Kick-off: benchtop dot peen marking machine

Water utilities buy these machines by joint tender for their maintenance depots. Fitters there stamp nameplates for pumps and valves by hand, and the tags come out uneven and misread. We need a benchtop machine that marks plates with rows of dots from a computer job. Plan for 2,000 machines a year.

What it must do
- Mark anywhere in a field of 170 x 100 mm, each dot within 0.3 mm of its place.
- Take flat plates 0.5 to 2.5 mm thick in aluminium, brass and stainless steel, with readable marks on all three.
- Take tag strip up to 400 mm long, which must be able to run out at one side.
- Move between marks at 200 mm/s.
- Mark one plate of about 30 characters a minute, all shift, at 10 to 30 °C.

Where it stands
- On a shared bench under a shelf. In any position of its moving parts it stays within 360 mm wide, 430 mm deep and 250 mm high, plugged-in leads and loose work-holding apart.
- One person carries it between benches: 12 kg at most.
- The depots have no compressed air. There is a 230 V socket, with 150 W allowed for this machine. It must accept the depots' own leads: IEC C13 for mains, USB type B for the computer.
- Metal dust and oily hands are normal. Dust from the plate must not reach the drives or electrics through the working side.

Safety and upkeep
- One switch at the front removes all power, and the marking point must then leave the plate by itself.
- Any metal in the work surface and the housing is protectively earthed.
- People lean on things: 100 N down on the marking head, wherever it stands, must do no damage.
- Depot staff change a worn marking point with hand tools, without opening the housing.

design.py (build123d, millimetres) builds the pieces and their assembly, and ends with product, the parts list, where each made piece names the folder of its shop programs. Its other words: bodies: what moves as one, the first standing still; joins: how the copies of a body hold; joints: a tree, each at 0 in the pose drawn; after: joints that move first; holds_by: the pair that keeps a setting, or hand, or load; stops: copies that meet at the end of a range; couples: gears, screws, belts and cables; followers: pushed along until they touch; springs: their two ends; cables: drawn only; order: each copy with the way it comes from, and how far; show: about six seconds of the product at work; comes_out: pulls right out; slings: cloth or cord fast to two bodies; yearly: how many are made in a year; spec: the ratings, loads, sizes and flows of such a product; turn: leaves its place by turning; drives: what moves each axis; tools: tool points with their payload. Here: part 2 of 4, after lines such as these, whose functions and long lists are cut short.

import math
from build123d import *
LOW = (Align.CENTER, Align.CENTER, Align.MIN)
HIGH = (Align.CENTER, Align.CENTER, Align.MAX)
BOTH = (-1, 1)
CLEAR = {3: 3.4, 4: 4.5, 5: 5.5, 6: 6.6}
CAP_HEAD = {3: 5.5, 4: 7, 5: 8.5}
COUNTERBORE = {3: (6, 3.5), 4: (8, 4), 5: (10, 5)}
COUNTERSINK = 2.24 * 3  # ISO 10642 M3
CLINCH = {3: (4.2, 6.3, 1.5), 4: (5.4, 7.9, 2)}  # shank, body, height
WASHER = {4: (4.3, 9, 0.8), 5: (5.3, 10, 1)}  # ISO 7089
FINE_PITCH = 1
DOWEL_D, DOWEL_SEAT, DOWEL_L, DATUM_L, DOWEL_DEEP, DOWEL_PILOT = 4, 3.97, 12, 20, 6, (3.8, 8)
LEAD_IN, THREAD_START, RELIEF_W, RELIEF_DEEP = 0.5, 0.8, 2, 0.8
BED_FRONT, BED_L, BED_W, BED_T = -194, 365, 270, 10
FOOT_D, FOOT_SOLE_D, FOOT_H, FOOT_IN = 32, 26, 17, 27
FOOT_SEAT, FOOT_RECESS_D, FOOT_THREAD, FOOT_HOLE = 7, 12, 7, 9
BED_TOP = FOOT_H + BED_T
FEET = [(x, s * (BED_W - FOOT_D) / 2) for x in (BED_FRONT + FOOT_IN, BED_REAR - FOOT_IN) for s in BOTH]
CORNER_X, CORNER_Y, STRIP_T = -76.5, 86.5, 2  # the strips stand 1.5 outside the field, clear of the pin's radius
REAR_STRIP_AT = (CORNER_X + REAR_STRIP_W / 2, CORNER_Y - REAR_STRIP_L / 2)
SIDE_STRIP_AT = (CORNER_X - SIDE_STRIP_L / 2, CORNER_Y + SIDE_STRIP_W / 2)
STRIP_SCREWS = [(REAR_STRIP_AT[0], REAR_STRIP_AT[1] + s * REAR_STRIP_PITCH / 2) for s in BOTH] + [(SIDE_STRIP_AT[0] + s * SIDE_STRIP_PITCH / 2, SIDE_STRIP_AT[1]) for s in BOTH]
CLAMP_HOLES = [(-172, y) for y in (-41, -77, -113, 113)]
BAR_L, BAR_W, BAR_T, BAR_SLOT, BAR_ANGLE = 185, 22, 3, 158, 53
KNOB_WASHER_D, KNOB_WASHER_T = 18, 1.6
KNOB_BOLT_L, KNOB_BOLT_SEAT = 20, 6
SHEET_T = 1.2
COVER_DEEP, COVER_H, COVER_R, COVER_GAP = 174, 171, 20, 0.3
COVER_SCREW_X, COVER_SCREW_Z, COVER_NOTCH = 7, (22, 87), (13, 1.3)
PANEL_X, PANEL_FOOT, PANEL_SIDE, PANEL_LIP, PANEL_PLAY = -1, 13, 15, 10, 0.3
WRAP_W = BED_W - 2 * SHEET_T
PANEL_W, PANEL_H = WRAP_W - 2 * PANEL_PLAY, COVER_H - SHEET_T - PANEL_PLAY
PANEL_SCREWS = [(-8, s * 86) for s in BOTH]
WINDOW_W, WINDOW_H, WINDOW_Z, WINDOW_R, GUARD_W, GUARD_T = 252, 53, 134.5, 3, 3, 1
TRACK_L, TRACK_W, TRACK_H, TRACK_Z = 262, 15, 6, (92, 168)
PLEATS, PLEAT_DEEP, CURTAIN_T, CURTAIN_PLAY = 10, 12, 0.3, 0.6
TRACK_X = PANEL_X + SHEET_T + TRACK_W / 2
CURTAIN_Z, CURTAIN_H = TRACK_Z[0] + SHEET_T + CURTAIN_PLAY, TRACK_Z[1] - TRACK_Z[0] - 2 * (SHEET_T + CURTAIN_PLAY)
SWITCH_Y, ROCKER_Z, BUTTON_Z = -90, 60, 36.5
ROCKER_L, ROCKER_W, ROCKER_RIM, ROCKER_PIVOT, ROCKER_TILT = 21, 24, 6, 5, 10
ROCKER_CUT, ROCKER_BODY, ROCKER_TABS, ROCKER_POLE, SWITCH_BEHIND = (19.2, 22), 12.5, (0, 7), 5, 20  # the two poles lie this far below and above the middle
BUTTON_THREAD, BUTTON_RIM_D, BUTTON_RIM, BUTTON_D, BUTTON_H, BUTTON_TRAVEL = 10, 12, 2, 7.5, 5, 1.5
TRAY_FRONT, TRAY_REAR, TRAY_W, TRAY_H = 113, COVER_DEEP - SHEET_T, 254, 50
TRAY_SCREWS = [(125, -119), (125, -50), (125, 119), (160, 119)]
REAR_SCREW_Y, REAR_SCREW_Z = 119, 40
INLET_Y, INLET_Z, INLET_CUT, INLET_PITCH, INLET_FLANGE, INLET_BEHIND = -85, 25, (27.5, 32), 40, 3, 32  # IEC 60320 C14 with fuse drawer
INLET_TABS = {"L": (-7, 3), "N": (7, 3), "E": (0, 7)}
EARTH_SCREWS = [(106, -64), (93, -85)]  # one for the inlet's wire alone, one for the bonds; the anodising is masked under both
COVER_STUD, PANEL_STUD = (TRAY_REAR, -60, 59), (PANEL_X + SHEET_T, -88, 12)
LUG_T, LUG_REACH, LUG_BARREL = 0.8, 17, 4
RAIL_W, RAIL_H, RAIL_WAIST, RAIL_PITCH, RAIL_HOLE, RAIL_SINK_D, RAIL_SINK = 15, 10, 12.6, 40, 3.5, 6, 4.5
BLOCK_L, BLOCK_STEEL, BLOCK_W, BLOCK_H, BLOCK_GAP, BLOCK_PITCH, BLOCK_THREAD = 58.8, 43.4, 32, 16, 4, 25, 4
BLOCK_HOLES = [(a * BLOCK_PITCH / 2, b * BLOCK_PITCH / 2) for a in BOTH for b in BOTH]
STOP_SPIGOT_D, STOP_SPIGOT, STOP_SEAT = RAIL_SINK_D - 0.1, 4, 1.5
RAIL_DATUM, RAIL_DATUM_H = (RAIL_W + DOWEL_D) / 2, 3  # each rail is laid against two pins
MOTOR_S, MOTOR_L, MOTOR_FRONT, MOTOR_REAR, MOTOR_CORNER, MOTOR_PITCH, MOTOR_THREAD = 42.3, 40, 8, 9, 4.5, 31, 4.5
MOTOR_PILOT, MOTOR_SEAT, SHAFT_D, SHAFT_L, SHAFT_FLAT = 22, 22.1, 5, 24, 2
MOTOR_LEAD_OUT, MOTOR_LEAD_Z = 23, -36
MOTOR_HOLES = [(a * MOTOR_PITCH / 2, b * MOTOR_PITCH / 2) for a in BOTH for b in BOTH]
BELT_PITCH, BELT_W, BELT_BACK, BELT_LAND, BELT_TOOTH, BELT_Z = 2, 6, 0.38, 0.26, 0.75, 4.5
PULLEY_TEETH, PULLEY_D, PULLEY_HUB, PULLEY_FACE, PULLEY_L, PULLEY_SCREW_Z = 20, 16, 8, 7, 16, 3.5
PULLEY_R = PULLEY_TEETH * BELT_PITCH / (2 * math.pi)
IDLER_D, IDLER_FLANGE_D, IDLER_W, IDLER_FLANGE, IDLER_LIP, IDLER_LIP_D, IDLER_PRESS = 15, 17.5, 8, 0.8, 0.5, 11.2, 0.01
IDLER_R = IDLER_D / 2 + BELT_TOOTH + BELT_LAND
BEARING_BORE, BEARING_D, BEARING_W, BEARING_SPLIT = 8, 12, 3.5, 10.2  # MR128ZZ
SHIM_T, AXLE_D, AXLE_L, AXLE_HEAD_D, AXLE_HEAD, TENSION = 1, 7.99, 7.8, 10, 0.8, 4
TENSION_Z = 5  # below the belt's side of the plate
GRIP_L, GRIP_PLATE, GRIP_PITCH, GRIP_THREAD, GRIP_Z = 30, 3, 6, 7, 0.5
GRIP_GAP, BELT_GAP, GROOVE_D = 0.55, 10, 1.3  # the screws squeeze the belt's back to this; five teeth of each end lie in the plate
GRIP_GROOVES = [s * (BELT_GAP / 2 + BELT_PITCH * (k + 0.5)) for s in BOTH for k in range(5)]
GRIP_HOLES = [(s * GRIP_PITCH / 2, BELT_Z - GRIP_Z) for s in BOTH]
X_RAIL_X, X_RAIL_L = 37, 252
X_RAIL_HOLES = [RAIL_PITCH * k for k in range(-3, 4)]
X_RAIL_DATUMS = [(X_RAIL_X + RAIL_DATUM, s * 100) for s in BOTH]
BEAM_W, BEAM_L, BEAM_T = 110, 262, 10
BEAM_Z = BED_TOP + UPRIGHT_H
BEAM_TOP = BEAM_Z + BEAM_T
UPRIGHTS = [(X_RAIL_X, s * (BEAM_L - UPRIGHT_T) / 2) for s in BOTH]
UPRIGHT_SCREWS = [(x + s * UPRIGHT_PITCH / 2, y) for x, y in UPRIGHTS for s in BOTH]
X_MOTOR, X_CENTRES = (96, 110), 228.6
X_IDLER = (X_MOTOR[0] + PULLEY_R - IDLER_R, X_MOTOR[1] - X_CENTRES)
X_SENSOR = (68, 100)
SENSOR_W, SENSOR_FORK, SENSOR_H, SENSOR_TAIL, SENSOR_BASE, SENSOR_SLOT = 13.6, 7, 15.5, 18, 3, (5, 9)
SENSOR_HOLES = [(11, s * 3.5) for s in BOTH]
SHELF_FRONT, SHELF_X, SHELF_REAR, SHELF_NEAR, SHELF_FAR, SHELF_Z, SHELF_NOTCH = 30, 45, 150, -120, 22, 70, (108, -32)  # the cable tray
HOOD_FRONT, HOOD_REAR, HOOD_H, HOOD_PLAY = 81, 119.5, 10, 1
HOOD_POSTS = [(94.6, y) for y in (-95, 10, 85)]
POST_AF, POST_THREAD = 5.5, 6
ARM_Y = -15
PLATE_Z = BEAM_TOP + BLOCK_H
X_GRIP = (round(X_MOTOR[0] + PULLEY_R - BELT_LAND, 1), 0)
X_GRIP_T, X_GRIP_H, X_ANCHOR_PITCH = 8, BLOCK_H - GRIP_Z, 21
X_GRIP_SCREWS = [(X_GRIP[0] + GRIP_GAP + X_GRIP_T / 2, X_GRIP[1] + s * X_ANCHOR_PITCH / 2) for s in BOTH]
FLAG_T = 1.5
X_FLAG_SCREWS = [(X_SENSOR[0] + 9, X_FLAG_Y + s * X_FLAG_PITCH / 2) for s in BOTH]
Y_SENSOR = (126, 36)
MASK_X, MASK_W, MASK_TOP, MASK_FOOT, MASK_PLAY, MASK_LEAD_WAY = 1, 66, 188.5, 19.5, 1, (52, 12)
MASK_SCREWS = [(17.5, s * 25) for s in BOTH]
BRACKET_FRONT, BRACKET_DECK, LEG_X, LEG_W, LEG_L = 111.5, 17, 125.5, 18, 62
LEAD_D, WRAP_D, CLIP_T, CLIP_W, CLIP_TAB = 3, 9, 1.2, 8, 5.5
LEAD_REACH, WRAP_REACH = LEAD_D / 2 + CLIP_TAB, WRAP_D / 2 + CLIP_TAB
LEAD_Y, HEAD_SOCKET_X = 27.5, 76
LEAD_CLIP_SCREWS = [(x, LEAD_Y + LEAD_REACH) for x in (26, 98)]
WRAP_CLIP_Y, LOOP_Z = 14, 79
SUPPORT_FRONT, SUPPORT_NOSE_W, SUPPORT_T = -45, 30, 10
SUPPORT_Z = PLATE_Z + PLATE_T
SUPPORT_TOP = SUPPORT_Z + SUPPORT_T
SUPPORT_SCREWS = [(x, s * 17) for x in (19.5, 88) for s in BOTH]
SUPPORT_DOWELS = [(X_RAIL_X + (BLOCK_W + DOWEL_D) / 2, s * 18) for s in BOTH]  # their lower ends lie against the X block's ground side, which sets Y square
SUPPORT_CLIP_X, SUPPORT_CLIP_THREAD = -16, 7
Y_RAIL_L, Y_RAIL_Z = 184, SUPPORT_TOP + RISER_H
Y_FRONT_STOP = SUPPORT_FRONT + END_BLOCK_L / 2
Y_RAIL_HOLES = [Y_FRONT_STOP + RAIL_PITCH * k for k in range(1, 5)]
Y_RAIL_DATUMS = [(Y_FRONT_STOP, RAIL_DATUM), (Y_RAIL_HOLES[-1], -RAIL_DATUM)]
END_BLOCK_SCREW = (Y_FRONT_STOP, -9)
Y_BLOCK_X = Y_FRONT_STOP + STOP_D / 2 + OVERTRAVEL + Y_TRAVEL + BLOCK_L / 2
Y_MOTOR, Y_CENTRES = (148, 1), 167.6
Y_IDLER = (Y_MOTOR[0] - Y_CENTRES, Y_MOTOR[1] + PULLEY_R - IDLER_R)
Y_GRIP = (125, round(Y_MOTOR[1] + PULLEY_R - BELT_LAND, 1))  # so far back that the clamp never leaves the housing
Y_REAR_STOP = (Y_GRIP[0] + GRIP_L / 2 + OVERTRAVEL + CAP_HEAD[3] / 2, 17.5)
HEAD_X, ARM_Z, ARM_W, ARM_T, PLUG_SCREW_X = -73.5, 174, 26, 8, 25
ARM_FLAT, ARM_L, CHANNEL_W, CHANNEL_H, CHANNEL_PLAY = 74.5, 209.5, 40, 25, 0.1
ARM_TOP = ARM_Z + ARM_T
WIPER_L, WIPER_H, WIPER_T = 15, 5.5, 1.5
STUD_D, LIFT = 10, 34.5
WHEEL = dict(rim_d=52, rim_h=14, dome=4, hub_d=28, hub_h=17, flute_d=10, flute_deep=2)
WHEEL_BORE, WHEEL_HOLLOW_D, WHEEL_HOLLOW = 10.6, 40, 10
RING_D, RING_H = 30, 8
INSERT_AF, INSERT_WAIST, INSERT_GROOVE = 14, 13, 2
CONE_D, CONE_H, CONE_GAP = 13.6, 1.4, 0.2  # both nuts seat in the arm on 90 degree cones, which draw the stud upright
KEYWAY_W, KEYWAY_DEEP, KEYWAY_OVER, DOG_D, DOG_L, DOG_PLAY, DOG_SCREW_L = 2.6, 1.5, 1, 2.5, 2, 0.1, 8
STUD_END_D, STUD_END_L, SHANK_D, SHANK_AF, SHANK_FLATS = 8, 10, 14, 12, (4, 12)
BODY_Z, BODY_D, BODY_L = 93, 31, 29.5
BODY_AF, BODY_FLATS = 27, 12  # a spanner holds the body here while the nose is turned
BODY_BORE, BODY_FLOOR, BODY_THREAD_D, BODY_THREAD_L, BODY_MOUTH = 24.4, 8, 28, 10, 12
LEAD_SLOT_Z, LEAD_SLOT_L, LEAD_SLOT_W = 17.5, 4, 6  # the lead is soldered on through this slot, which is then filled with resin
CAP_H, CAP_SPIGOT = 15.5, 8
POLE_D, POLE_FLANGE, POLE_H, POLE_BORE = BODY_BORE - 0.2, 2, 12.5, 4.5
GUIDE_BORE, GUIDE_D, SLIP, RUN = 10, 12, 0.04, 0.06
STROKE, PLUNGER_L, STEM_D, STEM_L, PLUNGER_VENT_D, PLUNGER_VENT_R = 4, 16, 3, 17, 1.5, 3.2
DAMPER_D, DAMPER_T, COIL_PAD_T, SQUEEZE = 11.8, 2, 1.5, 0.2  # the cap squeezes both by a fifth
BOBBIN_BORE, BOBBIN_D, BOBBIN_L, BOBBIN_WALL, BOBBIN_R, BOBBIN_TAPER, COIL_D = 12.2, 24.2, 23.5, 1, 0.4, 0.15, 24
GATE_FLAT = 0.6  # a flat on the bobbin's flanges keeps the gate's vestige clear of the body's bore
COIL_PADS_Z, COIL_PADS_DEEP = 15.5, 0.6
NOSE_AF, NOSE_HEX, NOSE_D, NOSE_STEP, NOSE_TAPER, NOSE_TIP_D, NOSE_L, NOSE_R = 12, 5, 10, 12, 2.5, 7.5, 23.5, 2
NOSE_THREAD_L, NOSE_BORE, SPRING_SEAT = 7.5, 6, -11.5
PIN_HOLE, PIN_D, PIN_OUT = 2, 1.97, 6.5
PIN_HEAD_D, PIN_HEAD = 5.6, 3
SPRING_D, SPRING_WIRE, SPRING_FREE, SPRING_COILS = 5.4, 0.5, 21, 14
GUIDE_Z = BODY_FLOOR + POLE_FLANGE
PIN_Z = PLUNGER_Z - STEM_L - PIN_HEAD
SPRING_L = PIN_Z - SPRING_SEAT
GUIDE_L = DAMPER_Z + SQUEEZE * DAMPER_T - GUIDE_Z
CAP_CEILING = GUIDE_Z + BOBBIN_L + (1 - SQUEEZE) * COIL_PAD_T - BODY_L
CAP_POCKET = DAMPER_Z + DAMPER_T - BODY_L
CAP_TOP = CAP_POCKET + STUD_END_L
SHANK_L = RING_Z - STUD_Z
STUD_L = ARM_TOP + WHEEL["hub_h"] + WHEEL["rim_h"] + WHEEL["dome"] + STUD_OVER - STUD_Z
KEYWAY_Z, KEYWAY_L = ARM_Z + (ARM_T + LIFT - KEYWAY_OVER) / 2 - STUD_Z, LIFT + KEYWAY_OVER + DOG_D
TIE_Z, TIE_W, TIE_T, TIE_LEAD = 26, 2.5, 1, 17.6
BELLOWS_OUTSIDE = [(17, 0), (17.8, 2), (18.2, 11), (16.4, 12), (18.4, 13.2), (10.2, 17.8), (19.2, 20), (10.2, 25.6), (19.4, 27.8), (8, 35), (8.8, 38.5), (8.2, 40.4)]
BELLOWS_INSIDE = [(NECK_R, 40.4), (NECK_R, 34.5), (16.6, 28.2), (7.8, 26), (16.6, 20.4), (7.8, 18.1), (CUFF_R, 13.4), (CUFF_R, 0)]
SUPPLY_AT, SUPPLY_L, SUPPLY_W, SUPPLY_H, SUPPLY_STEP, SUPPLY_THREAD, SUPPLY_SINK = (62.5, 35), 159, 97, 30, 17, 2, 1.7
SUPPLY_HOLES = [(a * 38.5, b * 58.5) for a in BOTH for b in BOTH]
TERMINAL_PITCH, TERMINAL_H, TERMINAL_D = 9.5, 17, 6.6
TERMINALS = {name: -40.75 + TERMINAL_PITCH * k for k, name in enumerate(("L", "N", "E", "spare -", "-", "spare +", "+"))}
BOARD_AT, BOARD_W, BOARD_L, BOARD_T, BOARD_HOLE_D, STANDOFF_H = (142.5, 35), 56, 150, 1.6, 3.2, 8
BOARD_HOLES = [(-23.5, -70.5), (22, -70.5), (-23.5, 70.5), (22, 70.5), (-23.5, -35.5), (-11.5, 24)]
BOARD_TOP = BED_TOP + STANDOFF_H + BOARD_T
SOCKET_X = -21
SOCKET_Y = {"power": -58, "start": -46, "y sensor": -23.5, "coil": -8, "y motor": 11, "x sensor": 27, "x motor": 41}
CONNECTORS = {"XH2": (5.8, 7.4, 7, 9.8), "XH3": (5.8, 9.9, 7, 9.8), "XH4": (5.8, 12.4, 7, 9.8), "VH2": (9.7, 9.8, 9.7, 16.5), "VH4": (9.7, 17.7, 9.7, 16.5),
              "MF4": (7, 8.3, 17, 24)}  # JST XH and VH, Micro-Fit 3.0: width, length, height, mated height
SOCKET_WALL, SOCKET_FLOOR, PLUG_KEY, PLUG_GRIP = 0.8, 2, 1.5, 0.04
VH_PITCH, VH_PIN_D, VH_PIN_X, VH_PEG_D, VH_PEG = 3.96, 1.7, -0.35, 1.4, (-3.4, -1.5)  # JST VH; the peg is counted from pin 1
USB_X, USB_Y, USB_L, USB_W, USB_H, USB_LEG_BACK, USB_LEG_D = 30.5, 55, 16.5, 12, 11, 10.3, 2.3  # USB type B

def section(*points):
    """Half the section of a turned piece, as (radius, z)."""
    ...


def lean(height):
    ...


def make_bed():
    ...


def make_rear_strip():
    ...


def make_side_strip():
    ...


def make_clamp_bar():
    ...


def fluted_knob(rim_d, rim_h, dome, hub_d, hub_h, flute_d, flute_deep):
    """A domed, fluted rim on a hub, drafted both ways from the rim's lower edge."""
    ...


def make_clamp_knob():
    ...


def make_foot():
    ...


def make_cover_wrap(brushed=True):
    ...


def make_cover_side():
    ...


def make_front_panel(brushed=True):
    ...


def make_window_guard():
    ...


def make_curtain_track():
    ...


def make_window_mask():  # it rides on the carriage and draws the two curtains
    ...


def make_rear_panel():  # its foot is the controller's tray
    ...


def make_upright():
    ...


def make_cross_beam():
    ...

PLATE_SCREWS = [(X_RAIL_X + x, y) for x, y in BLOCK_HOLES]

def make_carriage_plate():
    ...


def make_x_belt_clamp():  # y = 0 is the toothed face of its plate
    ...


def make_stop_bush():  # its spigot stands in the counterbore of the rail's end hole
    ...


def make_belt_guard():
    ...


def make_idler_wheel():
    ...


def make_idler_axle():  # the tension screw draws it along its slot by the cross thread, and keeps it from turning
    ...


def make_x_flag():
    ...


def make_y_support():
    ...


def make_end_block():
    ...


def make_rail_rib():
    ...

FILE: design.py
# ---------------------------------------------------------------- height setting

def make_height_stud():
    with BuildPart() as stud:
        Cylinder(STUD_D / 2, STUD_L, align=LOW)
        Cylinder(STUD_END_D / 2, STUD_END_L, align=HIGH)
        Cylinder(SHANK_D / 2, SHANK_L, align=LOW)
        chamfer([stud.edges().sort_by(Axis.Z)[k] for k in (0, -1)], THREAD_START)
        chamfer(stud.edges().filter_by(GeomType.CIRCLE).group_by(SortBy.RADIUS)[-1].sort_by(Axis.Z)[-1], LEAD_IN)
        for d, z in ((STUD_D, SHANK_L), (STUD_END_D, -RELIEF_W)):
            revolve(relief(d, z), Axis.Z, mode=Mode.SUBTRACT)
        with BuildSketch(Plane.XZ.offset(STUD_D / 2 - KEYWAY_DEEP)):
            with Locations((0, KEYWAY_Z)):
                SlotOverall(KEYWAY_L, KEYWAY_W, rotation=90)
        extrude(amount=KEYWAY_DEEP, mode=Mode.SUBTRACT)
        with Locations(*[(0, s * (SHANK_AF + SHANK_D) / 2, SHANK_FLATS[0]) for s in BOTH]):
            Box(SHANK_D, SHANK_D, SHANK_FLATS[1] - SHANK_FLATS[0], align=LOW, mode=Mode.SUBTRACT)
    return stud.part


def relief(d, z, deep=RELIEF_DEEP):
    """The groove in which a thread of diameter d ends, from z up."""
    return section((d / 2 - deep, z), (d / 2, z), (d / 2, z + RELIEF_W), (d / 2 - deep, z + RELIEF_W))


def insert_blank():
    with BuildPart() as blank:
        with BuildSketch():
            RegularPolygon(INSERT_AF / 2, 6, major_radius=False)
        extrude(amount=RING_H)
        with BuildSketch(Plane.XY.offset(RING_H / 2)):
            Circle(INSERT_AF)
            Circle(INSERT_WAIST / 2, mode=Mode.SUBTRACT)
        extrude(amount=INSERT_GROOVE / 2, both=True, mode=Mode.SUBTRACT)
    return blank.part


def make_thread_insert():
    with BuildPart() as insert:
        add(insert_blank())
        Cone(CONE_D / 2 - CONE_H, CONE_D / 2, CONE_H, align=HIGH)
        Hole(STUD_D / 2)
    return insert.part


def make_handwheel():
    hub, rim, top = WHEEL["hub_d"] / 2, WHEEL["hub_h"], WHEEL["hub_h"] + WHEEL["rim_h"] + WHEEL["dome"]
    with BuildPart() as wheel:
        add(fluted_knob(**WHEEL))
        add(insert_blank(), mode=Mode.SUBTRACT)
        with Locations((0, 0, RING_H)):
            Cone(WHEEL_BORE / 2, WHEEL_BORE / 2 + lean(top - RING_H), top - RING_H, align=LOW, mode=Mode.SUBTRACT)
        slope = lean(WHEEL_HOLLOW)
        revolve(section((hub, rim), (WHEEL_HOLLOW_D / 2, rim), (WHEEL_HOLLOW_D / 2 - slope, rim + WHEEL_HOLLOW), (hub + slope, rim + WHEEL_HOLLOW)), Axis.Z, mode=Mode.SUBTRACT)
    return wheel.part


def make_lock_ring():
    with BuildPart() as ring:
        Cone(RING_D / 2, RING_D / 2 - lean(RING_H), RING_H, align=LOW)
        fillet(ring.edges().sort_by(Axis.Z)[-1], 1)
        add(insert_blank(), mode=Mode.SUBTRACT)
    return ring.part


def folds(points):
    """The room inside one skin of the bellows, with its crests and valleys rounded."""
    with BuildSketch(Plane.XZ) as half:
        with BuildLine():
            Polyline((0, points[0][1]), *points, (0, points[-1][1]), close=True)
        make_face()
        fillet([v for level in list(half.vertices().group_by(Axis.Y))[1:-1] for v in level], 0.6)
    return half.sketch


def make_bellows():
    with BuildPart() as bellows:
        revolve(folds(BELLOWS_OUTSIDE), Axis.Z)
        revolve(folds(BELLOWS_INSIDE), Axis.Z, mode=Mode.SUBTRACT)
    return bellows.part


# ---------------------------------------------------------------- striker

def make_head_body():
    with BuildPart() as body:
        Cylinder(BODY_D / 2, BODY_L, align=LOW)
        chamfer(body.edges().filter_by(GeomType.CIRCLE), LEAD_IN)
        with Locations(*[(s * (BODY_AF + BODY_D) / 2, 0) for s in BOTH]):
            Box(BODY_D, BODY_D, BODY_FLATS, align=LOW, mode=Mode.SUBTRACT)
        with Locations((0, 0, BODY_L)):
            CounterBoreHole((BODY_THREAD_D - FINE_PITCH) / 2, BODY_THREAD_D / 2, BODY_THREAD_L, BODY_MOUTH)
            Hole(BODY_BORE / 2, BODY_L - BODY_FLOOR)
        Hole(NOSE_D / 2)
        with BuildSketch(Plane.XZ):
            with Locations((0, LEAD_SLOT_Z)):
                SlotCenterToCenter(LEAD_SLOT_L, LEAD_SLOT_W, rotation=90)
        extrude(amount=-BODY_D, mode=Mode.SUBTRACT)
    return body.part


def make_head_cap():  # the rear yoke
    with BuildPart() as cap:
        Cylinder(BODY_D / 2, CAP_H, align=LOW)
        chamfer(cap.edges().filter_by(GeomType.CIRCLE), LEAD_IN)
        Cylinder(SHANK_D / 2, CAP_TOP, align=LOW)
        Cylinder(BODY_THREAD_D / 2, CAP_SPIGOT, align=HIGH)
        chamfer(cap.edges().sort_by(Axis.Z)[0], THREAD_START)
        revolve(relief(BODY_THREAD_D, -RELIEF_W), Axis.Z, mode=Mode.SUBTRACT)
        Hole(STUD_END_D / 2)
        with Locations((0, 0, CAP_CEILING)):
            Cylinder(BODY_BORE / 2, CAP_CEILING + CAP_SPIGOT, align=HIGH, mode=Mode.SUBTRACT)
        with Locations(Pos(0, 0, CAP_CEILING) * Rot(180, 0, 0)):
            CounterSinkHole(GUIDE_D / 2, GUIDE_D / 2 + LEAD_IN, CAP_POCKET - CAP_CEILING, 90)
    return cap.part


def make_pole_piece():  # the front yoke
    with BuildPart() as pole:
        Cylinder((GUIDE_BORE - SLIP) / 2, POLE_H, align=LOW)
        chamfer(pole.edges().sort_by(Axis.Z)[-1], 0.3)
        Cylinder(POLE_D / 2, POLE_FLANGE, align=LOW)
        Hole(POLE_BORE / 2)
    return pole.part


def make_plunger_guide():
    with BuildPart() as guide:
        Cylinder((GUIDE_D - SLIP) / 2, GUIDE_L, align=LOW)
        chamfer(guide.edges().sort_by(Axis.Z)[-1], 0.3)
        Hole(GUIDE_BORE / 2)
    return guide.part


def make_plunger():
    with BuildPart() as plunger:
        Cylinder((GUIDE_BORE - RUN) / 2, PLUNGER_L, align=LOW)
        chamfer(plunger.edges().filter_by(GeomType.CIRCLE), 0.3)
        Cylinder(STEM_D / 2, STEM_L, align=HIGH)
        chamfer(plunger.edges().sort_by(Axis.Z)[0], 0.3)
        fillet(plunger.edges().filter_by(GeomType.CIRCLE).filter_by_position(Axis.Z, 0, 0).sort_by(SortBy.RADIUS)[0], 0.4)
        with Locations((0, PLUNGER_VENT_R)):  # lets the air pass
            Hole(PLUNGER_VENT_D / 2)
    return plunger.part


def make_damper():
    with BuildPart() as damper:
        Cylinder(DAMPER_D / 2, DAMPER_T, align=LOW)
    return damper.part


def make_coil_pad():
    return ring(BOBBIN_BORE, BOBBIN_D, COIL_PAD_T)


def make_bobbin():
    bore, hub, rim = BOBBIN_BORE / 2, BOBBIN_BORE / 2 + BOBBIN_WALL, BOBBIN_D / 2
    end = [(bore + BOBBIN_TAPER, 0), (rim, 0), (rim, BOBBIN_WALL - lean(rim - hub)), (hub, BOBBIN_WALL)]
    with BuildPart() as bobbin:
        revolve(section(*end, *[(r, BOBBIN_L - z) for r, z in reversed(end)], (bore, BOBBIN_L / 2)), Axis.Z)
        fillet(bobbin.edges().filter_by(GeomType.CIRCLE).group_by(SortBy.RADIUS)[-2], BOBBIN_R)
        split(bisect_by=Plane.YZ.offset(rim - GATE_FLAT), keep=Keep.BOTTOM)
    return bobbin.part


def make_coil():
    with BuildPart() as coil:
        add(ring(BOBBIN_BORE + 2 * BOBBIN_WALL, COIL_D, BOBBIN_L - 2 * BOBBIN_WALL))
        fillet(coil.edges().filter_by(GeomType.CIRCLE), BOBBIN_R)
        with Locations(Pos(0, COIL_D / 2 - COIL_PADS_DEEP, COIL_PADS_Z - GUIDE_Z - BOBBIN_WALL) * Rot(-90, 0, 0)):  # solder pads: two for winding and thermal fuse, two for the thermistor
            Box(2 * LEAD_SLOT_W, LEAD_SLOT_W, 2 * COIL_PADS_DEEP, align=LOW, mode=Mode.SUBTRACT)
            with GridLocations(2.5, 2.5, 2, 2):
                Cylinder(0.8, COIL_PADS_DEEP / 2, align=LOW)
    return coil.part


def make_nose():
    with BuildPart() as nose:
        revolve(section((0, NOSE_THREAD_L), (NOSE_D / 2, NOSE_THREAD_L), (NOSE_D / 2, -NOSE_STEP), (NOSE_TIP_D / 2, -NOSE_STEP - NOSE_TAPER), (NOSE_TIP_D / 2, -NOSE_L), (0, -NOSE_L)), Axis.Z)
        fillet(nose.edges().filter_by(GeomType.CIRCLE).sort_by(Axis.Z)[0], NOSE_R)
        chamfer(nose.edges().filter_by(GeomType.CIRCLE).sort_by(Axis.Z)[-1], LEAD_IN)
        with BuildSketch():
            RegularPolygon(NOSE_AF / 2, 6, major_radius=False)
        extrude(amount=-NOSE_HEX)
        revolve(relief(NOSE_D, 0), Axis.Z, mode=Mode.SUBTRACT)
        Hole(PIN_HOLE / 2)
        with Locations((0, 0, NOSE_THREAD_L)):
            CounterSinkHole(NOSE_BORE / 2, NOSE_BORE / 2 + 0.3, NOSE_THREAD_L - SPRING_SEAT, 90)
    return nose.part


def make_marking_pin():
    tip, r = -NOSE_L - PIN_OUT - PIN_Z, PIN_D / 2
    with BuildPart() as pin:
        revolve(section((0, tip), (0.1, tip), (r, tip + 1.5), (r, 0), (PIN_HEAD_D / 2, 0), (PIN_HEAD_D / 2, PIN_HEAD), (0, PIN_HEAD)), Axis.Z)
    return pin.part


def make_return_spring():
    return ring(SPRING_D - 2 * SPRING_WIRE, SPRING_D, SPRING_L)


# ---------------------------------------------------------------- bought parts

def ring(bore, d, height):
    with BuildPart() as piece:
        Cylinder(d / 2, height, align=LOW)
        Hole(bore / 2)
    return piece.part


def hexagon(af, height):
    with BuildPart() as prism:
        with BuildSketch():
            RegularPolygon(af / 2, 6, major_radius=False)
        extrude(amount=height)
    return prism.part


def shank(d, length):
    with BuildPart() as rod:
        Cylinder(d / 2, length, align=HIGH)
        chamfer(rod.edges().sort_by(Axis.Z)[0], 0.12 * d)
    return rod.part


def make_cap_screw(d, length):  # ISO 4762
    with BuildPart() as screw:
        Cylinder(CAP_HEAD[d] / 2, d, align=LOW)
        chamfer(screw.edges().sort_by(Axis.Z)[-1], 0.1 * d)
        add(shank(d, length))
        with Locations((0, 0, 0.45 * d)):
            add(hexagon({3: 2.5, 4: 3, 5: 4}[d], d), mode=Mode.SUBTRACT)
    return screw.part


def make_button_screw(d, length):  # ISO 7380
    r, high = 0.95 * d, 0.55 * d
    with BuildPart() as screw:
        with BuildSketch(Plane.XZ):
            with BuildLine():
                Polyline((0.4 * d, high), (0, high), (0, 0), (r, 0), (r, 0.15 * high))
                RadiusArc((0.4 * d, high), (r, 0.15 * high), d)
            make_face()
        revolve(axis=Axis.Z)
        add(shank(d, length))
        with Locations((0, 0, 0.4 * high)):
            add(hexagon({3: 2, 4: 2.5, 5: 3}[d], d), mode=Mode.SUBTRACT)
    return screw.part


def make_countersunk_screw(d, length):  # ISO 10642
    with BuildPart() as screw:
        Cone(d / 2, 1.12 * d, 0.62 * d, align=HIGH)
        add(shank(d, length))
        add(hexagon(2, -1.3), mode=Mode.SUBTRACT)
    return screw.part


def make_knob_bolt():  # ISO 4017 M6
    with BuildPart() as bolt:
        add(hexagon(10, 4))
        add(shank(6, KNOB_BOLT_L))
    return bolt.part


def make_set_screw(d, length, dog=0):  # ISO 4026; with a dog point ISO 4028
    with BuildPart() as screw:
        add(shank(d, length - dog))
        if dog:
            Cylinder(DOG_D / 2, length, align=HIGH)
        add(hexagon(d / 2, -0.6 * d), mode=Mode.SUBTRACT)
    return screw.part


def make_nut(d):  # ISO 4032 M4, ISO 4035 M5
    with BuildPart() as nut:
        add(hexagon(*{4: (7, 3.2), 5: (8, 2.5)}[d]))
        Hole(d / 2)
    return nut.part


def make_clinch_nut(d):
    neck, body, high = CLINCH[d]
    with BuildPart() as nut:
        Cylinder(body / 2, high, align=LOW)
        Cylinder(neck / 2, 0.9, align=HIGH)
        Hole(d / 2)
    return nut.part


def make_dowel(length):  # ISO 2338
    with BuildPart() as dowel:
        Cylinder(DOWEL_D / 2, length, align=LOW)
        chamfer(dowel.edges().filter_by(GeomType.CIRCLE), 0.3)
    return dowel.part


def make_weld_stud():  # ISO 13918 PT M4 x 8
    with BuildPart() as stud:
        Cylinder(5.5 / 2, LUG_T, align=LOW)
        Cylinder(4 / 2, 8, align=LOW)
    return stud.part


def make_post(height):
    with BuildPart() as post:
        add(hexagon(POST_AF, height))
        add(shank(3, POST_THREAD))
        with Locations((0, 0, height)):
            Hole(3 / 2, POST_THREAD + 1.5)
    return post.part


def rail_bar(length, play=0):
    w, n, h = RAIL_W / 2 + play, RAIL_WAIST / 2 + play, RAIL_H
    side = [(w, -play), (w, 0.4 * h), (n, 0.5 * h), (n, 0.6 * h), (w, 0.7 * h), (w, 0.95 * h + play), (w - 0.05 * h, h + play)]
    with BuildPart() as bar:
        with BuildSketch(Plane.YZ):
            Polygon(*side, *[(-y, z) for y, z in reversed(side)], align=None)
        extrude(amount=length / 2, both=True)
    return bar.part


def make_x_rail():
    with BuildPart() as rail:
        add(rail_bar(X_RAIL_L))
        with Locations(*[(x, 0, RAIL_H) for x in X_RAIL_HOLES]):
            CounterBoreHole(RAIL_HOLE / 2, RAIL_SINK_D / 2, RAIL_SINK)
    return rail.part


def make_y_rail():
    with BuildPart() as rail:
        with Locations((SUPPORT_FRONT + Y_RAIL_L / 2, 0)):
            add(rail_bar(Y_RAIL_L))
        with Locations(*[(x, 0, RAIL_H) for x in [Y_FRONT_STOP, *Y_RAIL_HOLES]]):
            CounterBoreHole(RAIL_HOLE / 2, RAIL_SINK_D / 2, RAIL_SINK)
    return rail.part


def make_guide_block():
    with BuildPart() as block:
        with Locations((0, 0, BLOCK_GAP)):
            Box(BLOCK_STEEL, BLOCK_W, BLOCK_H - BLOCK_GAP, align=LOW)
            Box(BLOCK_L, BLOCK_W - 1, BLOCK_H - BLOCK_GAP - 0.6, align=LOW)  # end caps and wipers
        add(rail_bar(BLOCK_L, 0.05), mode=Mode.SUBTRACT)
        with Locations(*[(x, y, BLOCK_H) for x, y in BLOCK_HOLES]):
            Hole(3 / 2, BLOCK_THREAD)
    return block.part


def motor_slice(top, height, corner=MOTOR_CORNER):
    with BuildPart() as block:
        with Locations((0, 0, top)):
            Box(MOTOR_S, MOTOR_S, height, align=HIGH)
        chamfer(block.edges().filter_by(Axis.Z), corner)
    return block.part


def make_motor_front_cap():
    with BuildPart() as cap:
        add(motor_slice(0, MOTOR_FRONT))
        Cylinder(MOTOR_PILOT / 2, 2, align=LOW)
        Hole(SHAFT_D / 2 + 0.03)
        with Locations(*MOTOR_HOLES):
            Hole(3 / 2, MOTOR_THREAD)
    return cap.part


def make_motor_stator():
    with BuildPart() as stator:
        add(motor_slice(-MOTOR_FRONT, MOTOR_L - MOTOR_FRONT - MOTOR_REAR, MOTOR_CORNER + 1.5))
        Hole(MOTOR_PILOT / 2 + 0.15)
    return stator.part


def make_motor_rear_cap():
    with BuildPart() as cap:
        add(motor_slice(MOTOR_REAR - MOTOR_L, MOTOR_REAR))
        with Locations((0, MOTOR_LEAD_OUT, MOTOR_LEAD_Z)):  # boot of the lead
            Box(9, 3, 6, align=(Align.CENTER, Align.MAX, Align.CENTER))
        with Locations(Pos(0, 0, -MOTOR_L) * Rot(180, 0, 0)):
            CounterBoreHole(SHAFT_D / 2 + 0.03, 4.5, 2)
        with Locations(*[(x, y, -MOTOR_L) for x, y in MOTOR_HOLES]):  # heads of the tie screws
            add(ring(5.2, 6.2, 2), mode=Mode.SUBTRACT)
            Box(3, 0.7, 2, mode=Mode.SUBTRACT)
            Box(0.7, 3, 2, mode=Mode.SUBTRACT)
    return cap.part


def make_motor_rotor():
    with BuildPart() as rotor:
        Cylinder(SHAFT_D / 2, SHAFT_L, align=LOW)
        Cylinder(SHAFT_D / 2, MOTOR_L - 1, align=HIGH)
        with Locations((0, 0, -MOTOR_FRONT - 0.1)):
            Cylinder(MOTOR_PILOT / 2, MOTOR_L - MOTOR_FRONT - MOTOR_REAR - 0.2, align=HIGH)
        with Locations((SHAFT_FLAT, 0, SHAFT_L)):
            Box(SHAFT_D, SHAFT_D, 20, align=(Align.MIN, Align.CENTER, Align.MAX), mode=Mode.SUBTRACT)
    return rotor.part


def make_pulley():
    with BuildPart() as pulley:
        Cylinder(PULLEY_D / 2, PULLEY_HUB, align=LOW)
        with BuildSketch(Plane.XY.offset(PULLEY_HUB)):
            Circle(PULLEY_R - BELT_LAND)
            with PolarLocations(PULLEY_R - BELT_LAND, PULLEY_TEETH, 180 / PULLEY_TEETH):
                SlotOverall(2 * BELT_TOOTH + 0.15, GROOVE_D, mode=Mode.SUBTRACT)
        extrude(amount=PULLEY_FACE)
        with Locations((0, 0, PULLEY_L)):
            Cylinder(PULLEY_D / 2, PULLEY_L - PULLEY_HUB - PULLEY_FACE, align=HIGH)
        Hole(SHAFT_D / 2)
        for way in ((0, 90, 0), (-90, 0, 0)):
            with Locations(Pos(0, 0, PULLEY_SCREW_Z) * Rot(*way)):
                Cylinder(3 / 2, PULLEY_D, align=LOW, mode=Mode.SUBTRACT)
    return pulley.part

def belt(centres, ends):
    """A belt round the pulley (at the origin) and the idler (at -x). The run at +y lies along x, and is open at the distance ends from the pulley."""
    skew = 2 * math.atan((IDLER_R - PULLEY_R) / centres)
    idler = Vector(-centres, PULLEY_R - IDLER_R)
    marks = [0]
    for length in (PULLEY_R * (math.pi - skew), centres, IDLER_R * (math.pi + skew), centres):
        marks.append(marks[-1] + length)

    def at(s, out):
        centre, r, start, end, first = (Vector(), PULLEY_R, marks[0], marks[1], 0) if s < marks[2] else (idler, IDLER_R, marks[2], marks[3], math.pi - skew)
        wrapped = min(s, end)
        a = first + (wrapped - start) / r
        return centre + Vector(math.sin(a), math.cos(a)) * (r + out) + Vector(math.cos(a), -math.sin(a)) * (s - wrapped)

    tooth = ((-0.6, 0), (-0.25, BELT_TOOTH), (0.25, BELT_TOOTH), (0.6, 0))
    teeth = [at(BELT_PITCH * (k + 0.5) + u, -BELT_LAND - deep) for k in range(round(marks[-1] / BELT_PITCH)) for u, deep in tooth]
    with BuildPart() as band:
        with BuildLine() as back:
            for k in (0, 2):
                ThreePointArc(*[at(s, BELT_BACK) for s in (marks[k], (marks[k] + marks[k + 1]) / 2, marks[k + 1])])
                Line(at(marks[k + 1], BELT_BACK), at(marks[(k + 2) % 4], BELT_BACK))
        extrude(Face(back.wire(), [Wire.make_polygon(teeth)]), amount=BELT_W, dir=(0, 0, 1))
        with Locations((-ends, PULLEY_R, BELT_W / 2)):
            Box(BELT_GAP, BELT_W, CLEAR[3], mode=Mode.SUBTRACT)
    return band.part


def make_x_belt():
    return belt(X_CENTRES, X_MOTOR[1] - ARM_Y - X_GRIP[1])


def make_y_belt():
    return belt(Y_CENTRES, Y_MOTOR[0] - Y_GRIP[0])


def make_clamp_plate():
    with BuildPart() as plate:
        with BuildSketch(Plane.XY.offset(BELT_Z - BELT_W / 2 - GRIP_Z)) as outline:
            Rectangle(GRIP_L, GRIP_PLATE, align=(Align.CENTER, Align.MAX))
            chamfer(outline.vertices().group_by(Axis.Y)[0], GRIP_PLATE / 2)
            with Locations(*[(x, 0) for x in GRIP_GROOVES]):
                SlotOverall(2 * BELT_TOOTH + 0.15, GROOVE_D, rotation=90, mode=Mode.SUBTRACT)
        extrude(amount=BELT_W)
        with Locations(*[Pos(x, 0, z) * Rot(90, 0, 0) for x, z in GRIP_HOLES]):
            Hole(3 / 2)
    return plate.part


def curtain(length):
    """Pleated cloth between two end tabs, drawn out to that length; the pleats keep their depth"""
    step = length / (2 * PLEATS)
    across = CURTAIN_T * math.hypot(PLEAT_DEEP, step) / step
    fold = [((-1) ** k * (PLEAT_DEEP - across) / 2, k * step) for k in range(2 * PLEATS + 1)]
    with BuildPart() as cloth:
        with BuildSketch():
            Polygon(*[(x + across / 2, y) for x, y in fold], *[(x - across / 2, y) for x, y in reversed(fold)], align=None)
            with Locations((0, CURTAIN_T / 2), (0, length - CURTAIN_T / 2)):
                Rectangle(PLEAT_DEEP, CURTAIN_T)
        extrude(amount=CURTAIN_H)
    return cloth.part


def make_near_curtain():
    return curtain((PANEL_W - MASK_W) / 2 - SHEET_T + ARM_Y)


def make_far_curtain():
    return curtain((PANEL_W - MASK_W) / 2 - SHEET_T - ARM_Y)


def make_arm_wiper():
    with BuildPart() as wiper:
        with BuildSketch(Plane.XZ):
            Rectangle(WIPER_L, WIPER_T, align=(Align.MAX, Align.MIN))
            Rectangle(WIPER_T, WIPER_H, align=(Align.MAX, Align.MIN))
        extrude(amount=CHANNEL_W / 2, both=True)
    return wiper.part


def make_home_sensor():
    with BuildPart() as sensor:
        Box(SENSOR_FORK, SENSOR_W, SENSOR_H, align=LOW)
        Box(SENSOR_TAIL, SENSOR_W, SENSOR_BASE, align=(Align.MIN, Align.CENTER, Align.MIN))
        with Locations((0, 0, SENSOR_H)):
            Box(SENSOR_FORK, *SENSOR_SLOT, align=HIGH, mode=Mode.SUBTRACT)
        with Locations(*SENSOR_HOLES):
            Hole(CLEAR[3] / 2)
    return sensor.part


def make_power_supply():
    row = (SUPPLY_STEP - SUPPLY_L) / 2
    with BuildPart() as supply:
        Box(SUPPLY_W, SUPPLY_L, 1.5, align=LOW)
        with Locations((0, SUPPLY_STEP / 2)):
            Box(SUPPLY_W, SUPPLY_L - SUPPLY_STEP, SUPPLY_H, align=LOW)
        with Locations((TERMINALS["spare -"], row + 1)):
            Box(len(TERMINALS) * TERMINAL_PITCH, SUPPLY_STEP - 2, TERMINAL_H, align=LOW)
            with GridLocations(TERMINAL_PITCH, 0, len(TERMINALS) + 1, 1):
                Box(1.5, SUPPLY_STEP - 2, SUPPLY_H - 5, align=LOW)
        with Locations(*[(x, row, TERMINAL_H) for x in TERMINALS.values()]):
            Cylinder(TERMINAL_D / 2, 2.5, align=LOW)
        with Locations((0, SUPPLY_STEP / 2, SUPPLY_H)):
            with GridLocations(42, 10, 2, 12):
                Box(36, 4, 2, mode=Mode.SUBTRACT)
        with Locations(*SUPPLY_HOLES):
            Hole(3 / 2, SUPPLY_THREAD + 1)  # the maker allows a screw 2 deep
    return supply.part


def make_terminal_cover():
    with BuildPart() as cover:
        with Locations((TERMINALS["spare -"], (SUPPLY_STEP - SUPPLY_L) / 2, SUPPLY_H - 5)):
            Box(len(TERMINALS) * TERMINAL_PITCH + 1.5, SUPPLY_STEP, 1, align=LOW)
    return cover.part


def make_mains_inlet():
    with BuildPart() as inlet:
        with BuildSketch() as face:
            Polygon((25, -4), (25, 4), (15, 18), (-15, 18), (-25, 4), (-25, -4), (-15, -18), (15, -18), align=None)
            fillet(face.vertices(), 3)
        extrude(amount=INLET_FLANGE)
        with BuildSketch():
            RectangleRounded(INLET_CUT[0] - 0.4, INLET_CUT[1] - 0.4, 2.3)
        extrude(amount=8 - INLET_BEHIND)
        with BuildSketch(Plane.XY.offset(INLET_FLANGE)):
            Polygon((-12.3, -3.3), (12.3, -3.3), (12.3, 8.3), (7.3, 13.3), (-7.3, 13.3), (-12.3, 8.3), align=None)
        extrude(amount=-16.5, mode=Mode.SUBTRACT)
        with Locations(*INLET_TABS.values()):
            Box(2, 4, 15, align=HIGH)
            Box(0.8, 4, INLET_BEHIND, align=HIGH)
        with BuildSketch(Plane.XY.offset(INLET_FLANGE)):  # fuse drawer
            with Locations((0, -10)):
                Rectangle(24, 8)
                Rectangle(23, 7, mode=Mode.SUBTRACT)
        extrude(amount=-1.5, mode=Mode.SUBTRACT)
        with Locations(*[(s * INLET_PITCH / 2, 0, INLET_FLANGE) for s in BOTH]):
            CounterSinkHole(CLEAR[3] / 2, COUNTERSINK / 2, counter_sink_angle=90)
    return inlet.part


def make_switch_housing():
    end = ROCKER_CUT[0] / 2
    with BuildPart() as housing:
        with BuildSketch():
            RectangleRounded(ROCKER_L, ROCKER_W, 1)
        extrude(amount=ROCKER_RIM)
        chamfer(housing.faces().sort_by(Axis.Z)[-1].edges(), 0.5)
        Box(ROCKER_CUT[0] - 0.3, ROCKER_CUT[1] - 0.3, ROCKER_BODY, align=HIGH)
        with BuildSketch(Plane.XZ):  # snap wedges
            Polygon((end - 0.2, -SHEET_T), (end - 0.2, -8), (end + 0.6, -3), (end + 0.1, -SHEET_T), align=None)
            mirror(about=Plane.YZ)
        extrude(amount=3, both=True)
        Box(ROCKER_CUT[0] - 2.3, ROCKER_W - 2.7, ROCKER_RIM, align=LOW, mode=Mode.SUBTRACT)
        with Locations((0, 0, ROCKER_PIVOT)):
            Cylinder(0.65, ROCKER_W - 1.4, rotation=(90, 0, 0), mode=Mode.SUBTRACT)
        with Locations(*[(x, s * ROCKER_POLE) for x in ROCKER_TABS for s in BOTH]):
            Box(0.8, 4.8, SWITCH_BEHIND, align=HIGH)
    return housing.part


def make_switch_rocker():
    r = ROCKER_CUT[0] / 2 - 1.3
    with BuildPart() as rocker:
        with BuildSketch(Plane.XZ):
            Circle(r)
            Polygon((0, 1.5), (-r, 3), (-r, -2), (r, -2), (r, 3), align=None, mode=Mode.INTERSECT)
        extrude(amount=ROCKER_W / 2 - 1.5, both=True)
        Cylinder(0.6, ROCKER_W - 1.5, rotation=(90, 0, 0))
    return rocker.part


def make_button_barrel():
    with BuildPart() as barrel:
        Cylinder(BUTTON_RIM_D / 2, BUTTON_RIM, align=LOW)
        chamfer(barrel.edges().sort_by(Axis.Z)[-1], 0.5)
        Cylinder(BUTTON_THREAD / 2, SWITCH_BEHIND - 5, align=HIGH)
        with GridLocations(3, 0, 2, 1):
            Box(0.5, 2.8, SWITCH_BEHIND, align=HIGH)
        Hole(BUTTON_D / 2 + 0.05, BUTTON_H + BUTTON_TRAVEL)
    return barrel.part


def make_button_cap():
    with BuildPart() as cap:
        Cylinder(BUTTON_D / 2, 2 * BUTTON_H)
        fillet(cap.edges().sort_by(Axis.Z)[-1], 0.8)
    return cap.part


def make_button_nut():
    with BuildPart() as nut:
        add(hexagon(13, 2))
        Hole(BUTTON_THREAD / 2)
    return nut.part


def make_controller_board():
    with BuildPart() as board:
        Box(BOARD_W, BOARD_L, BOARD_T, align=LOW)
        with Locations(*BOARD_HOLES):
            Hole(BOARD_HOLE_D / 2)
        with Locations((USB_X - USB_LEG_BACK, USB_Y)):
            with GridLocations(0, USB_W, 1, 2):
                Hole(USB_LEG_D / 2)
        for name, ways in (("power", 2), ("coil", 4)):
            with Locations((SOCKET_X + VH_PIN_X, SOCKET_Y[name])):
                with GridLocations(0, VH_PITCH, 1, ways):
                    Hole(VH_PIN_D / 2)
                with Locations((VH_PEG[0], VH_PEG[1] - (ways - 1) * VH_PITCH / 2)):
                    Hole(VH_PEG_D / 2)
    return board.part


def make_usb_socket():
    with BuildPart() as socket:
        Box(USB_L, USB_W, USB_H, align=(Align.MAX, Align.CENTER, Align.MIN))
        with BuildSketch(Plane.YZ) as mouth:
            with Locations((0, USB_H / 2)):
                Rectangle(8.5, 7.8)
                chamfer(mouth.vertices().group_by(Axis.Y)[-1], 1.4)
                Rectangle(5.6, 3.2, mode=Mode.SUBTRACT)
        extrude(amount=-9, mode=Mode.SUBTRACT)
    return socket.part


def make_socket(kind):
    wide, long, high, _ = CONNECTORS[kind]
    with BuildPart() as socket:
        Box(wide, long, high, align=LOW)
        add(make_plug(kind, 0), mode=Mode.SUBTRACT)
    return socket.part


def make_plug(kind, grip=PLUG_GRIP):
    wide, long, _, mated = CONNECTORS[kind]
    with BuildPart() as plug:
        with Locations((0, 0, SOCKET_FLOOR)):
            Box(wide - 2 * SOCKET_WALL + grip, long - 2 * SOCKET_WALL + grip, mated - SOCKET_FLOOR, align=LOW)
            Box(wide / 2, PLUG_KEY, mated - SOCKET_FLOOR, align=(Align.MAX, Align.CENTER, Align.MIN))
    return plug.part


def make_earth_lug():
    with BuildPart() as lug:
        Cylinder(4, LUG_T, align=LOW)
        Box(LUG_REACH / 2, 3, LUG_T, align=(Align.MIN, Align.CENTER, Align.MIN))
        with Locations(Pos(LUG_REACH, 0, LUG_BARREL / 2 + 0.1) * Rot(0, 90, 0)):
            Cylinder(LUG_BARREL / 2, 10, align=HIGH)
        Hole(4.3 / 2)
    return lug.part


def make_clip(d):
    axis, reach = CLIP_T + d / 2, d / 2 + CLIP_TAB
    with BuildPart() as clip:
        with BuildSketch(Plane.YZ):
            Rectangle(reach + CLIP_W / 2, 2 * CLIP_T, align=Align.MIN)
            with Locations((0, axis)):
                Circle(axis)
                Circle(d / 2, mode=Mode.SUBTRACT)
        extrude(amount=CLIP_W / 2, both=True)
        with Locations((0, reach)):
            Hole(CLEAR[3] / 2)
    return clip.part


def tie_loop(grow):
    """The outline drawn taut round the head's body and its lead."""
    big, small = BODY_D / 2 + grow, LEAD_D / 2 + 0.5 + grow
    a = math.acos((big - small) / TIE_LEAD)
    side = [(big * math.sin(a), big * math.cos(a)), (small * math.sin(a), TIE_LEAD + small * math.cos(a))]
    other = [(-x, y) for x, y in side]
    with BuildSketch() as loop:
        with BuildLine():
            Line(*side)
            Line(*other)
            ThreePointArc(side[0], (0, -big), other[0])
            ThreePointArc(side[1], (0, TIE_LEAD + small), other[1])
        make_face()
    return loop.sketch


def make_cable_tie():
    with BuildPart() as tie:
        extrude(tie_loop(TIE_T), amount=TIE_W / 2, both=True)
        with Locations((BODY_D / 2 + 1.7, 0)):
            Box(3, 4.6, 4)
        extrude(tie_loop(0), amount=TIE_W, both=True, mode=Mode.SUBTRACT)
    return tie.part


# ---------------------------------------------------------------- assembly

UP, DOWN, FRONT, REAR, NEAR, FAR = (0, 0, 1), (0, 0, -1), (-1, 0, 0), (1, 0, 0), (0, -1, 0), (0, 1, 0)


def facing(at, way):
    """The place of a part whose z axis points that way."""
    return Plane(at, z_dir=way).location


if __name__ == "__main__":
    on_bed, carriage = Pos(0, 0, BED_TOP), Pos(0, ARM_Y, 0)
    x_rail = Pos(X_RAIL_X, 0, BEAM_TOP) * Rot(0, 0, 90)
    y_block = Pos(Y_BLOCK_X, ARM_Y, 0)
    stud_axis = Pos(HEAD_X, ARM_Y, 0)
    head = stud_axis * Pos(0, 0, BODY_Z)
    knob = Pos(*CLAMP_HOLES[0], BED_TOP + BAR_T + KNOB_WASHER_T)
    motors = [Pos(*X_MOTOR, BEAM_Z) * Rot(0, 0, 180), carriage * Pos(*Y_MOTOR, SUPPORT_Z)]
    pulleys = [m * Pos(0, 0, BEAM_T + BELT_Z - PULLEY_HUB - PULLEY_FACE / 2) for m in motors]
    idlers = [Pos(*X_IDLER, BEAM_TOP) * Rot(0, 0, 90), carriage * Pos(*Y_IDLER, SUPPORT_TOP)]
    bearings = [i * Pos(0, 0, SHIM_T + k * BEARING_W) for i in idlers for k in range(2)]
    sensors = [Pos(*X_SENSOR, BEAM_TOP) * Rot(0, 0, -90), carriage * Pos(*Y_SENSOR, SUPPORT_Z)]
    grips = [carriage * Pos(*X_GRIP, BEAM_TOP + GRIP_Z) * Rot(0, 0, -90), carriage * Pos(*Y_GRIP, SUPPORT_TOP + GRIP_Z)]
    stops = [x_rail * Pos(X_RAIL_HOLES[k], 0, RAIL_H) for k in (0, -1)] + [carriage * Pos(Y_FRONT_STOP, 0, Y_RAIL_Z + RAIL_H)]
    clips = [carriage * Plane((SUPPORT_CLIP_X, SUPPORT_NOSE_W / 2, SUPPORT_Z + SUPPORT_T / 2 + LEAD_REACH), x_dir=REAR, z_dir=FAR).location] + [carriage * Pos(x, LEAD_Y, SUPPORT_Z) for x, _ in LEAD_CLIP_SCREWS]
    wrap_clips = [Plane((x, y + WRAP_CLIP_Y, LOOP_Z), x_dir=FAR, z_dir=REAR).location for x, y in ((SHELF_X + SHEET_T, 0), (LEG_X, ARM_Y))]
    head_socket = carriage * Plane((HEAD_SOCKET_X, LEAD_Y, SUPPORT_Z + CONNECTORS["MF4"][0] / 2), x_dir=DOWN, z_dir=FRONT).location
    rocker, button, window = (on_bed * Plane((PANEL_X, y, z), x_dir=NEAR, z_dir=FRONT).location for y, z in ((SWITCH_Y, ROCKER_Z), (SWITCH_Y, BUTTON_Z), (0, WINDOW_Z)))
    inlet = on_bed * Plane((TRAY_REAR, INLET_Y, INLET_Z), x_dir=FAR, z_dir=REAR).location
    earth_studs = [on_bed * Plane(COVER_STUD, x_dir=NEAR, z_dir=FRONT).location, on_bed * Plane(PANEL_STUD, x_dir=FAR, z_dir=REAR).location]
    lug_tops = [Pos(*p, BED_TOP + k * LUG_T) for p, k in zip(EARTH_SCREWS, (1, 3))] + [s * Pos(0, 0, 3 * LUG_T) for s in earth_studs]
    sockets = {name: Pos(BOARD_AT[0] + SOCKET_X, BOARD_AT[1] + y, BOARD_TOP) for name, y in SOCKET_Y.items()}
    cover_screws = [on_bed * facing((COVER_SCREW_X, s * BED_W / 2, z), (0, s, 0)) for s in BOTH for z in COVER_SCREW_Z] + [on_bed * facing((COVER_DEEP, s * REAR_SCREW_Y, REAR_SCREW_Z), REAR) for s in BOTH]
    cap = {size: make_cap_screw(*size) for size in ((3, 6), (3, 8), (3, 10), (3, 12), (3, 20), (4, 10), (4, 12), (5, 16), (5, 20))}
    dome = {size: make_button_screw(*size) for size in ((3, 6), (3, 10), (4, 8), (5, 12))}
    dowel, datum, lug = make_dowel(DOWEL_L), make_dowel(DATUM_L), make_earth_lug()

    assembly = Compound(children=[
        Pos(0, 0, FOOT_H) * make_bed(),  # Bed-1
        *[Pos(*p) * make_foot() for p in FEET],  # Foot
        *[facing((*p, FOOT_H - FOOT_SEAT), DOWN) * dome[5, 12] for p in FEET],  # Foot screw
        Pos(*REAR_STRIP_AT, BED_TOP) * Rot(0, 0, 90) * make_rear_strip(),  # Rear strip-1
        Pos(*SIDE_STRIP_AT, BED_TOP) * make_side_strip(),  # Side strip-1
        *[Pos(*p, BED_TOP + STRIP_T) * dome[4, 8] for p in STRIP_SCREWS],  # Strip screw
        Pos(*CLAMP_HOLES[0], BED_TOP) * Rot(0, 0, BAR_ANGLE) * make_clamp_bar(),  # Clamp bar-1
        knob * Pos(0, 0, -KNOB_WASHER_T) * ring(6.4, KNOB_WASHER_D, KNOB_WASHER_T),  # Knob washer-1
        knob * Pos(0, 0, KNOB_BOLT_SEAT) * make_knob_bolt(),  # Knob bolt-1
        knob * make_clamp_knob(),  # Clamp knob-1

        on_bed * make_front_panel(),  # Front panel-1
        window * make_window_guard(),  # Window guard-1
        *[on_bed * Pos(TRACK_X, 0, z) * Rot(turn, 0, 0) * make_curtain_track() for z, turn in zip(TRACK_Z, (0, 180))],  # Curtain track
        on_bed * Pos(TRACK_X, SHEET_T - PANEL_W / 2, CURTAIN_Z) * make_near_curtain(),  # Near curtain-1
        on_bed * Pos(TRACK_X, ARM_Y + MASK_W / 2, CURTAIN_Z) * make_far_curtain(),  # Far curtain-1
        on_bed * make_rear_panel(),  # Rear panel-1
        *[Pos(*p, BED_TOP + SHEET_T) * dome[4, 8] for p in PANEL_SCREWS + TRAY_SCREWS],  # Panel screw
        on_bed * make_cover_wrap(),  # Cover wrap-1
        *[Pos(0, s * (WRAP_W + SHEET_T) / 2 + SHEET_T / 2, BED_TOP) * Rot(90, 0, 0) * make_cover_side() for s in BOTH],  # Cover side
        *[place * dome[4, 8] for place in cover_screws],  # Cover screw
        *[place * facing((0, 0, -2 * SHEET_T - play), DOWN) * make_clinch_nut(4) for place, play in zip(cover_screws, [PANEL_PLAY] * 4 + [0] * 2)],  # Cover nut

        *[Pos(*p, BED_TOP) * make_upright() for p in UPRIGHTS],  # Upright
        Pos(0, 0, BEAM_Z) * make_cross_beam(),  # Cross beam-1
        *[Pos(*p, z - DOWEL_L / 2) * dowel for z in (BED_TOP, BEAM_Z) for p in UPRIGHTS],  # Dowel
        *[facing((*p, FOOT_H + COUNTERBORE[5][1]), DOWN) * cap[5, 16] for p in UPRIGHT_SCREWS],  # Upright screw
        *[Pos(*p, BEAM_TOP) * cap[5, 20] for p in UPRIGHT_SCREWS],  # Beam screw
        *[Pos(*p, BEAM_TOP + RAIL_DATUM_H - DOWEL_L) * dowel for p in X_RAIL_DATUMS],  # Dowel
        x_rail * make_x_rail(),  # X rail-1
        carriage * x_rail * make_guide_block(),  # X block-1
        *[x_rail * Pos(x, 0, RAIL_H - RAIL_SINK) * cap[3, 12] for x in X_RAIL_HOLES[1:-1]],  # X rail screw
        *[s * make_stop_bush() for s in stops],  # Stop bush
        *[s * Pos(0, 0, STOP_SEAT) * cap[3, 20] for s in stops],  # Stop screw
        Plane((*X_MOTOR, BEAM_TOP + BELT_Z + BELT_W / 2), x_dir=FAR, z_dir=DOWN).location * make_x_belt(),  # X belt-1
        *[Pos(*p, BEAM_TOP) * make_post(HOOD_H) for p in HOOD_POSTS],  # Guard post
        Pos(0, 0, BEAM_TOP + HOOD_H) * make_belt_guard(),  # Belt guard-1
        *[Pos(*p, BEAM_TOP + HOOD_H + SHEET_T) * dome[3, 6] for p in HOOD_POSTS],  # Guard screw
        carriage * Pos(0, 0, PLATE_Z) * make_carriage_plate(),  # Carriage plate-1
        *[carriage * Pos(*p, SUPPORT_Z - COUNTERBORE[3][1]) * cap[3, 6] for p in PLATE_SCREWS],  # Carriage screw
        grips[0] * make_x_belt_clamp(),  # X belt clamp-1
        *[g * make_clamp_plate() for g in grips],  # Clamp plate
        *[grips[0] * facing((x, GRIP_GAP + X_GRIP_T, z), FAR) * cap[3, 12] for x, z in GRIP_HOLES],  # X clamp screw
        facing((X_IDLER[0], -BEAM_L / 2, BEAM_TOP - TENSION_Z), NEAR) * make_countersunk_screw(3, 16),  # X tension screw-1
        *[carriage * Pos(*p, SUPPORT_Z - COUNTERBORE[3][1]) * cap[3, 8] for p in X_GRIP_SCREWS],  # Anchor screw
        carriage * Pos(0, 0, PLATE_Z) * make_x_flag(),  # X flag-1
        *[carriage * facing((*p, PLATE_Z - FLAG_T), DOWN) * cap[3, 6] for p in X_FLAG_SCREWS],  # Flag screw
        carriage * make_window_mask(),  # Window mask-1
        *[carriage * facing((*p, PLATE_Z - SHEET_T), DOWN) * cap[3, 6] for p in MASK_SCREWS],  # Mask screw
        carriage * Pos(MASK_X, 0, ARM_TOP) * make_arm_wiper(),  # Arm wiper-1

        *[m * make_motor_front_cap() for m in motors],  # Motor front cap
        *[m * make_motor_stator() for m in motors],  # Motor stator
        *[m * make_motor_rear_cap() for m in motors],  # Motor rear cap
        *[m * make_motor_rotor() for m in motors],  # Motor rotor
        *[m * Pos(*p, BEAM_T - COUNTERBORE[3][1]) * cap[3, 10] for m in motors for p in MOTOR_HOLES],  # Motor screw
        *[p * make_pulley() for p in pulleys],  # Pulley
        *[p * facing(Vector(way) * (r + 5) + (0, 0, PULLEY_SCREW_Z), way) * make_set_screw(3, 5) for p in pulleys for way, r in ((REAR, SHAFT_FLAT), (FAR, SHAFT_D / 2))],  # Pulley screw
        *[i * ring(BEARING_BORE + 0.1, AXLE_HEAD_D, SHIM_T) for i in idlers],  # Idler shim
        *[b * ring(BEARING_BORE, BEARING_SPLIT, BEARING_W) for b in bearings],  # Bearing inner ring
        *[b * ring(BEARING_SPLIT + 0.1, BEARING_D, BEARING_W) for b in bearings],  # Bearing outer ring
        *[i * Pos(0, 0, BELT_Z - IDLER_W / 2) * make_idler_wheel() for i in idlers],  # Idler wheel
        *[i * Pos(0, 0, SHIM_T + 2 * BEARING_W) * make_idler_axle() for i in idlers],  # Idler axle
        *[i * Pos(0, 0, -SUPPORT_T - 1) * ring(*WASHER[5]) for i in idlers],  # Idler washer
        *[i * Pos(0, 0, -SUPPORT_T - 1) * Rot(180, 0, 25) * make_nut(5) for i in idlers],  # Idler nut
        *[s * make_home_sensor() for s in sensors],  # Home sensor
        *[s * Pos(*p, SENSOR_BASE) * cap[3, 8] for s in sensors for p in SENSOR_HOLES],  # Sensor screw

        carriage * Pos(0, 0, SUPPORT_Z) * make_y_support(),  # Y support-1
        *[carriage * Pos(*p, PLATE_Z - DOWEL_DEEP) * datum for p in SUPPORT_DOWELS],  # Datum pin
        *[carriage * Pos(*p, Y_RAIL_Z + RAIL_DATUM_H - DATUM_L) * datum for p in Y_RAIL_DATUMS],  # Datum pin
        *[carriage * Pos(*p, SUPPORT_TOP - COUNTERBORE[4][1]) * cap[4, 12] for p in SUPPORT_SCREWS],  # Support screw
        carriage * Pos(Y_FRONT_STOP, 0, SUPPORT_TOP) * make_end_block(),  # End block-1
        carriage * facing((*END_BLOCK_SCREW, SUPPORT_Z + COUNTERBORE[4][1]), DOWN) * cap[4, 12],  # End block screw-1
        carriage * Pos(0, 0, SUPPORT_TOP) * make_rail_rib(),  # Rail rib-1
        carriage * Pos(0, 0, Y_RAIL_Z) * make_y_rail(),  # Y rail-1
        y_block * Pos(0, 0, Y_RAIL_Z) * make_guide_block(),  # Y block-1
        *[carriage * Pos(x, 0, Y_RAIL_Z + RAIL_H - RAIL_SINK) * cap[3, 20] for x in Y_RAIL_HOLES],  # Y rail screw
        carriage * Pos(*Y_REAR_STOP, SUPPORT_TOP) * cap[3, 8],  # Rear stop screw-1
        carriage * Pos(*Y_MOTOR, SUPPORT_TOP + BELT_Z - BELT_W / 2) * make_y_belt(),  # Y belt-1
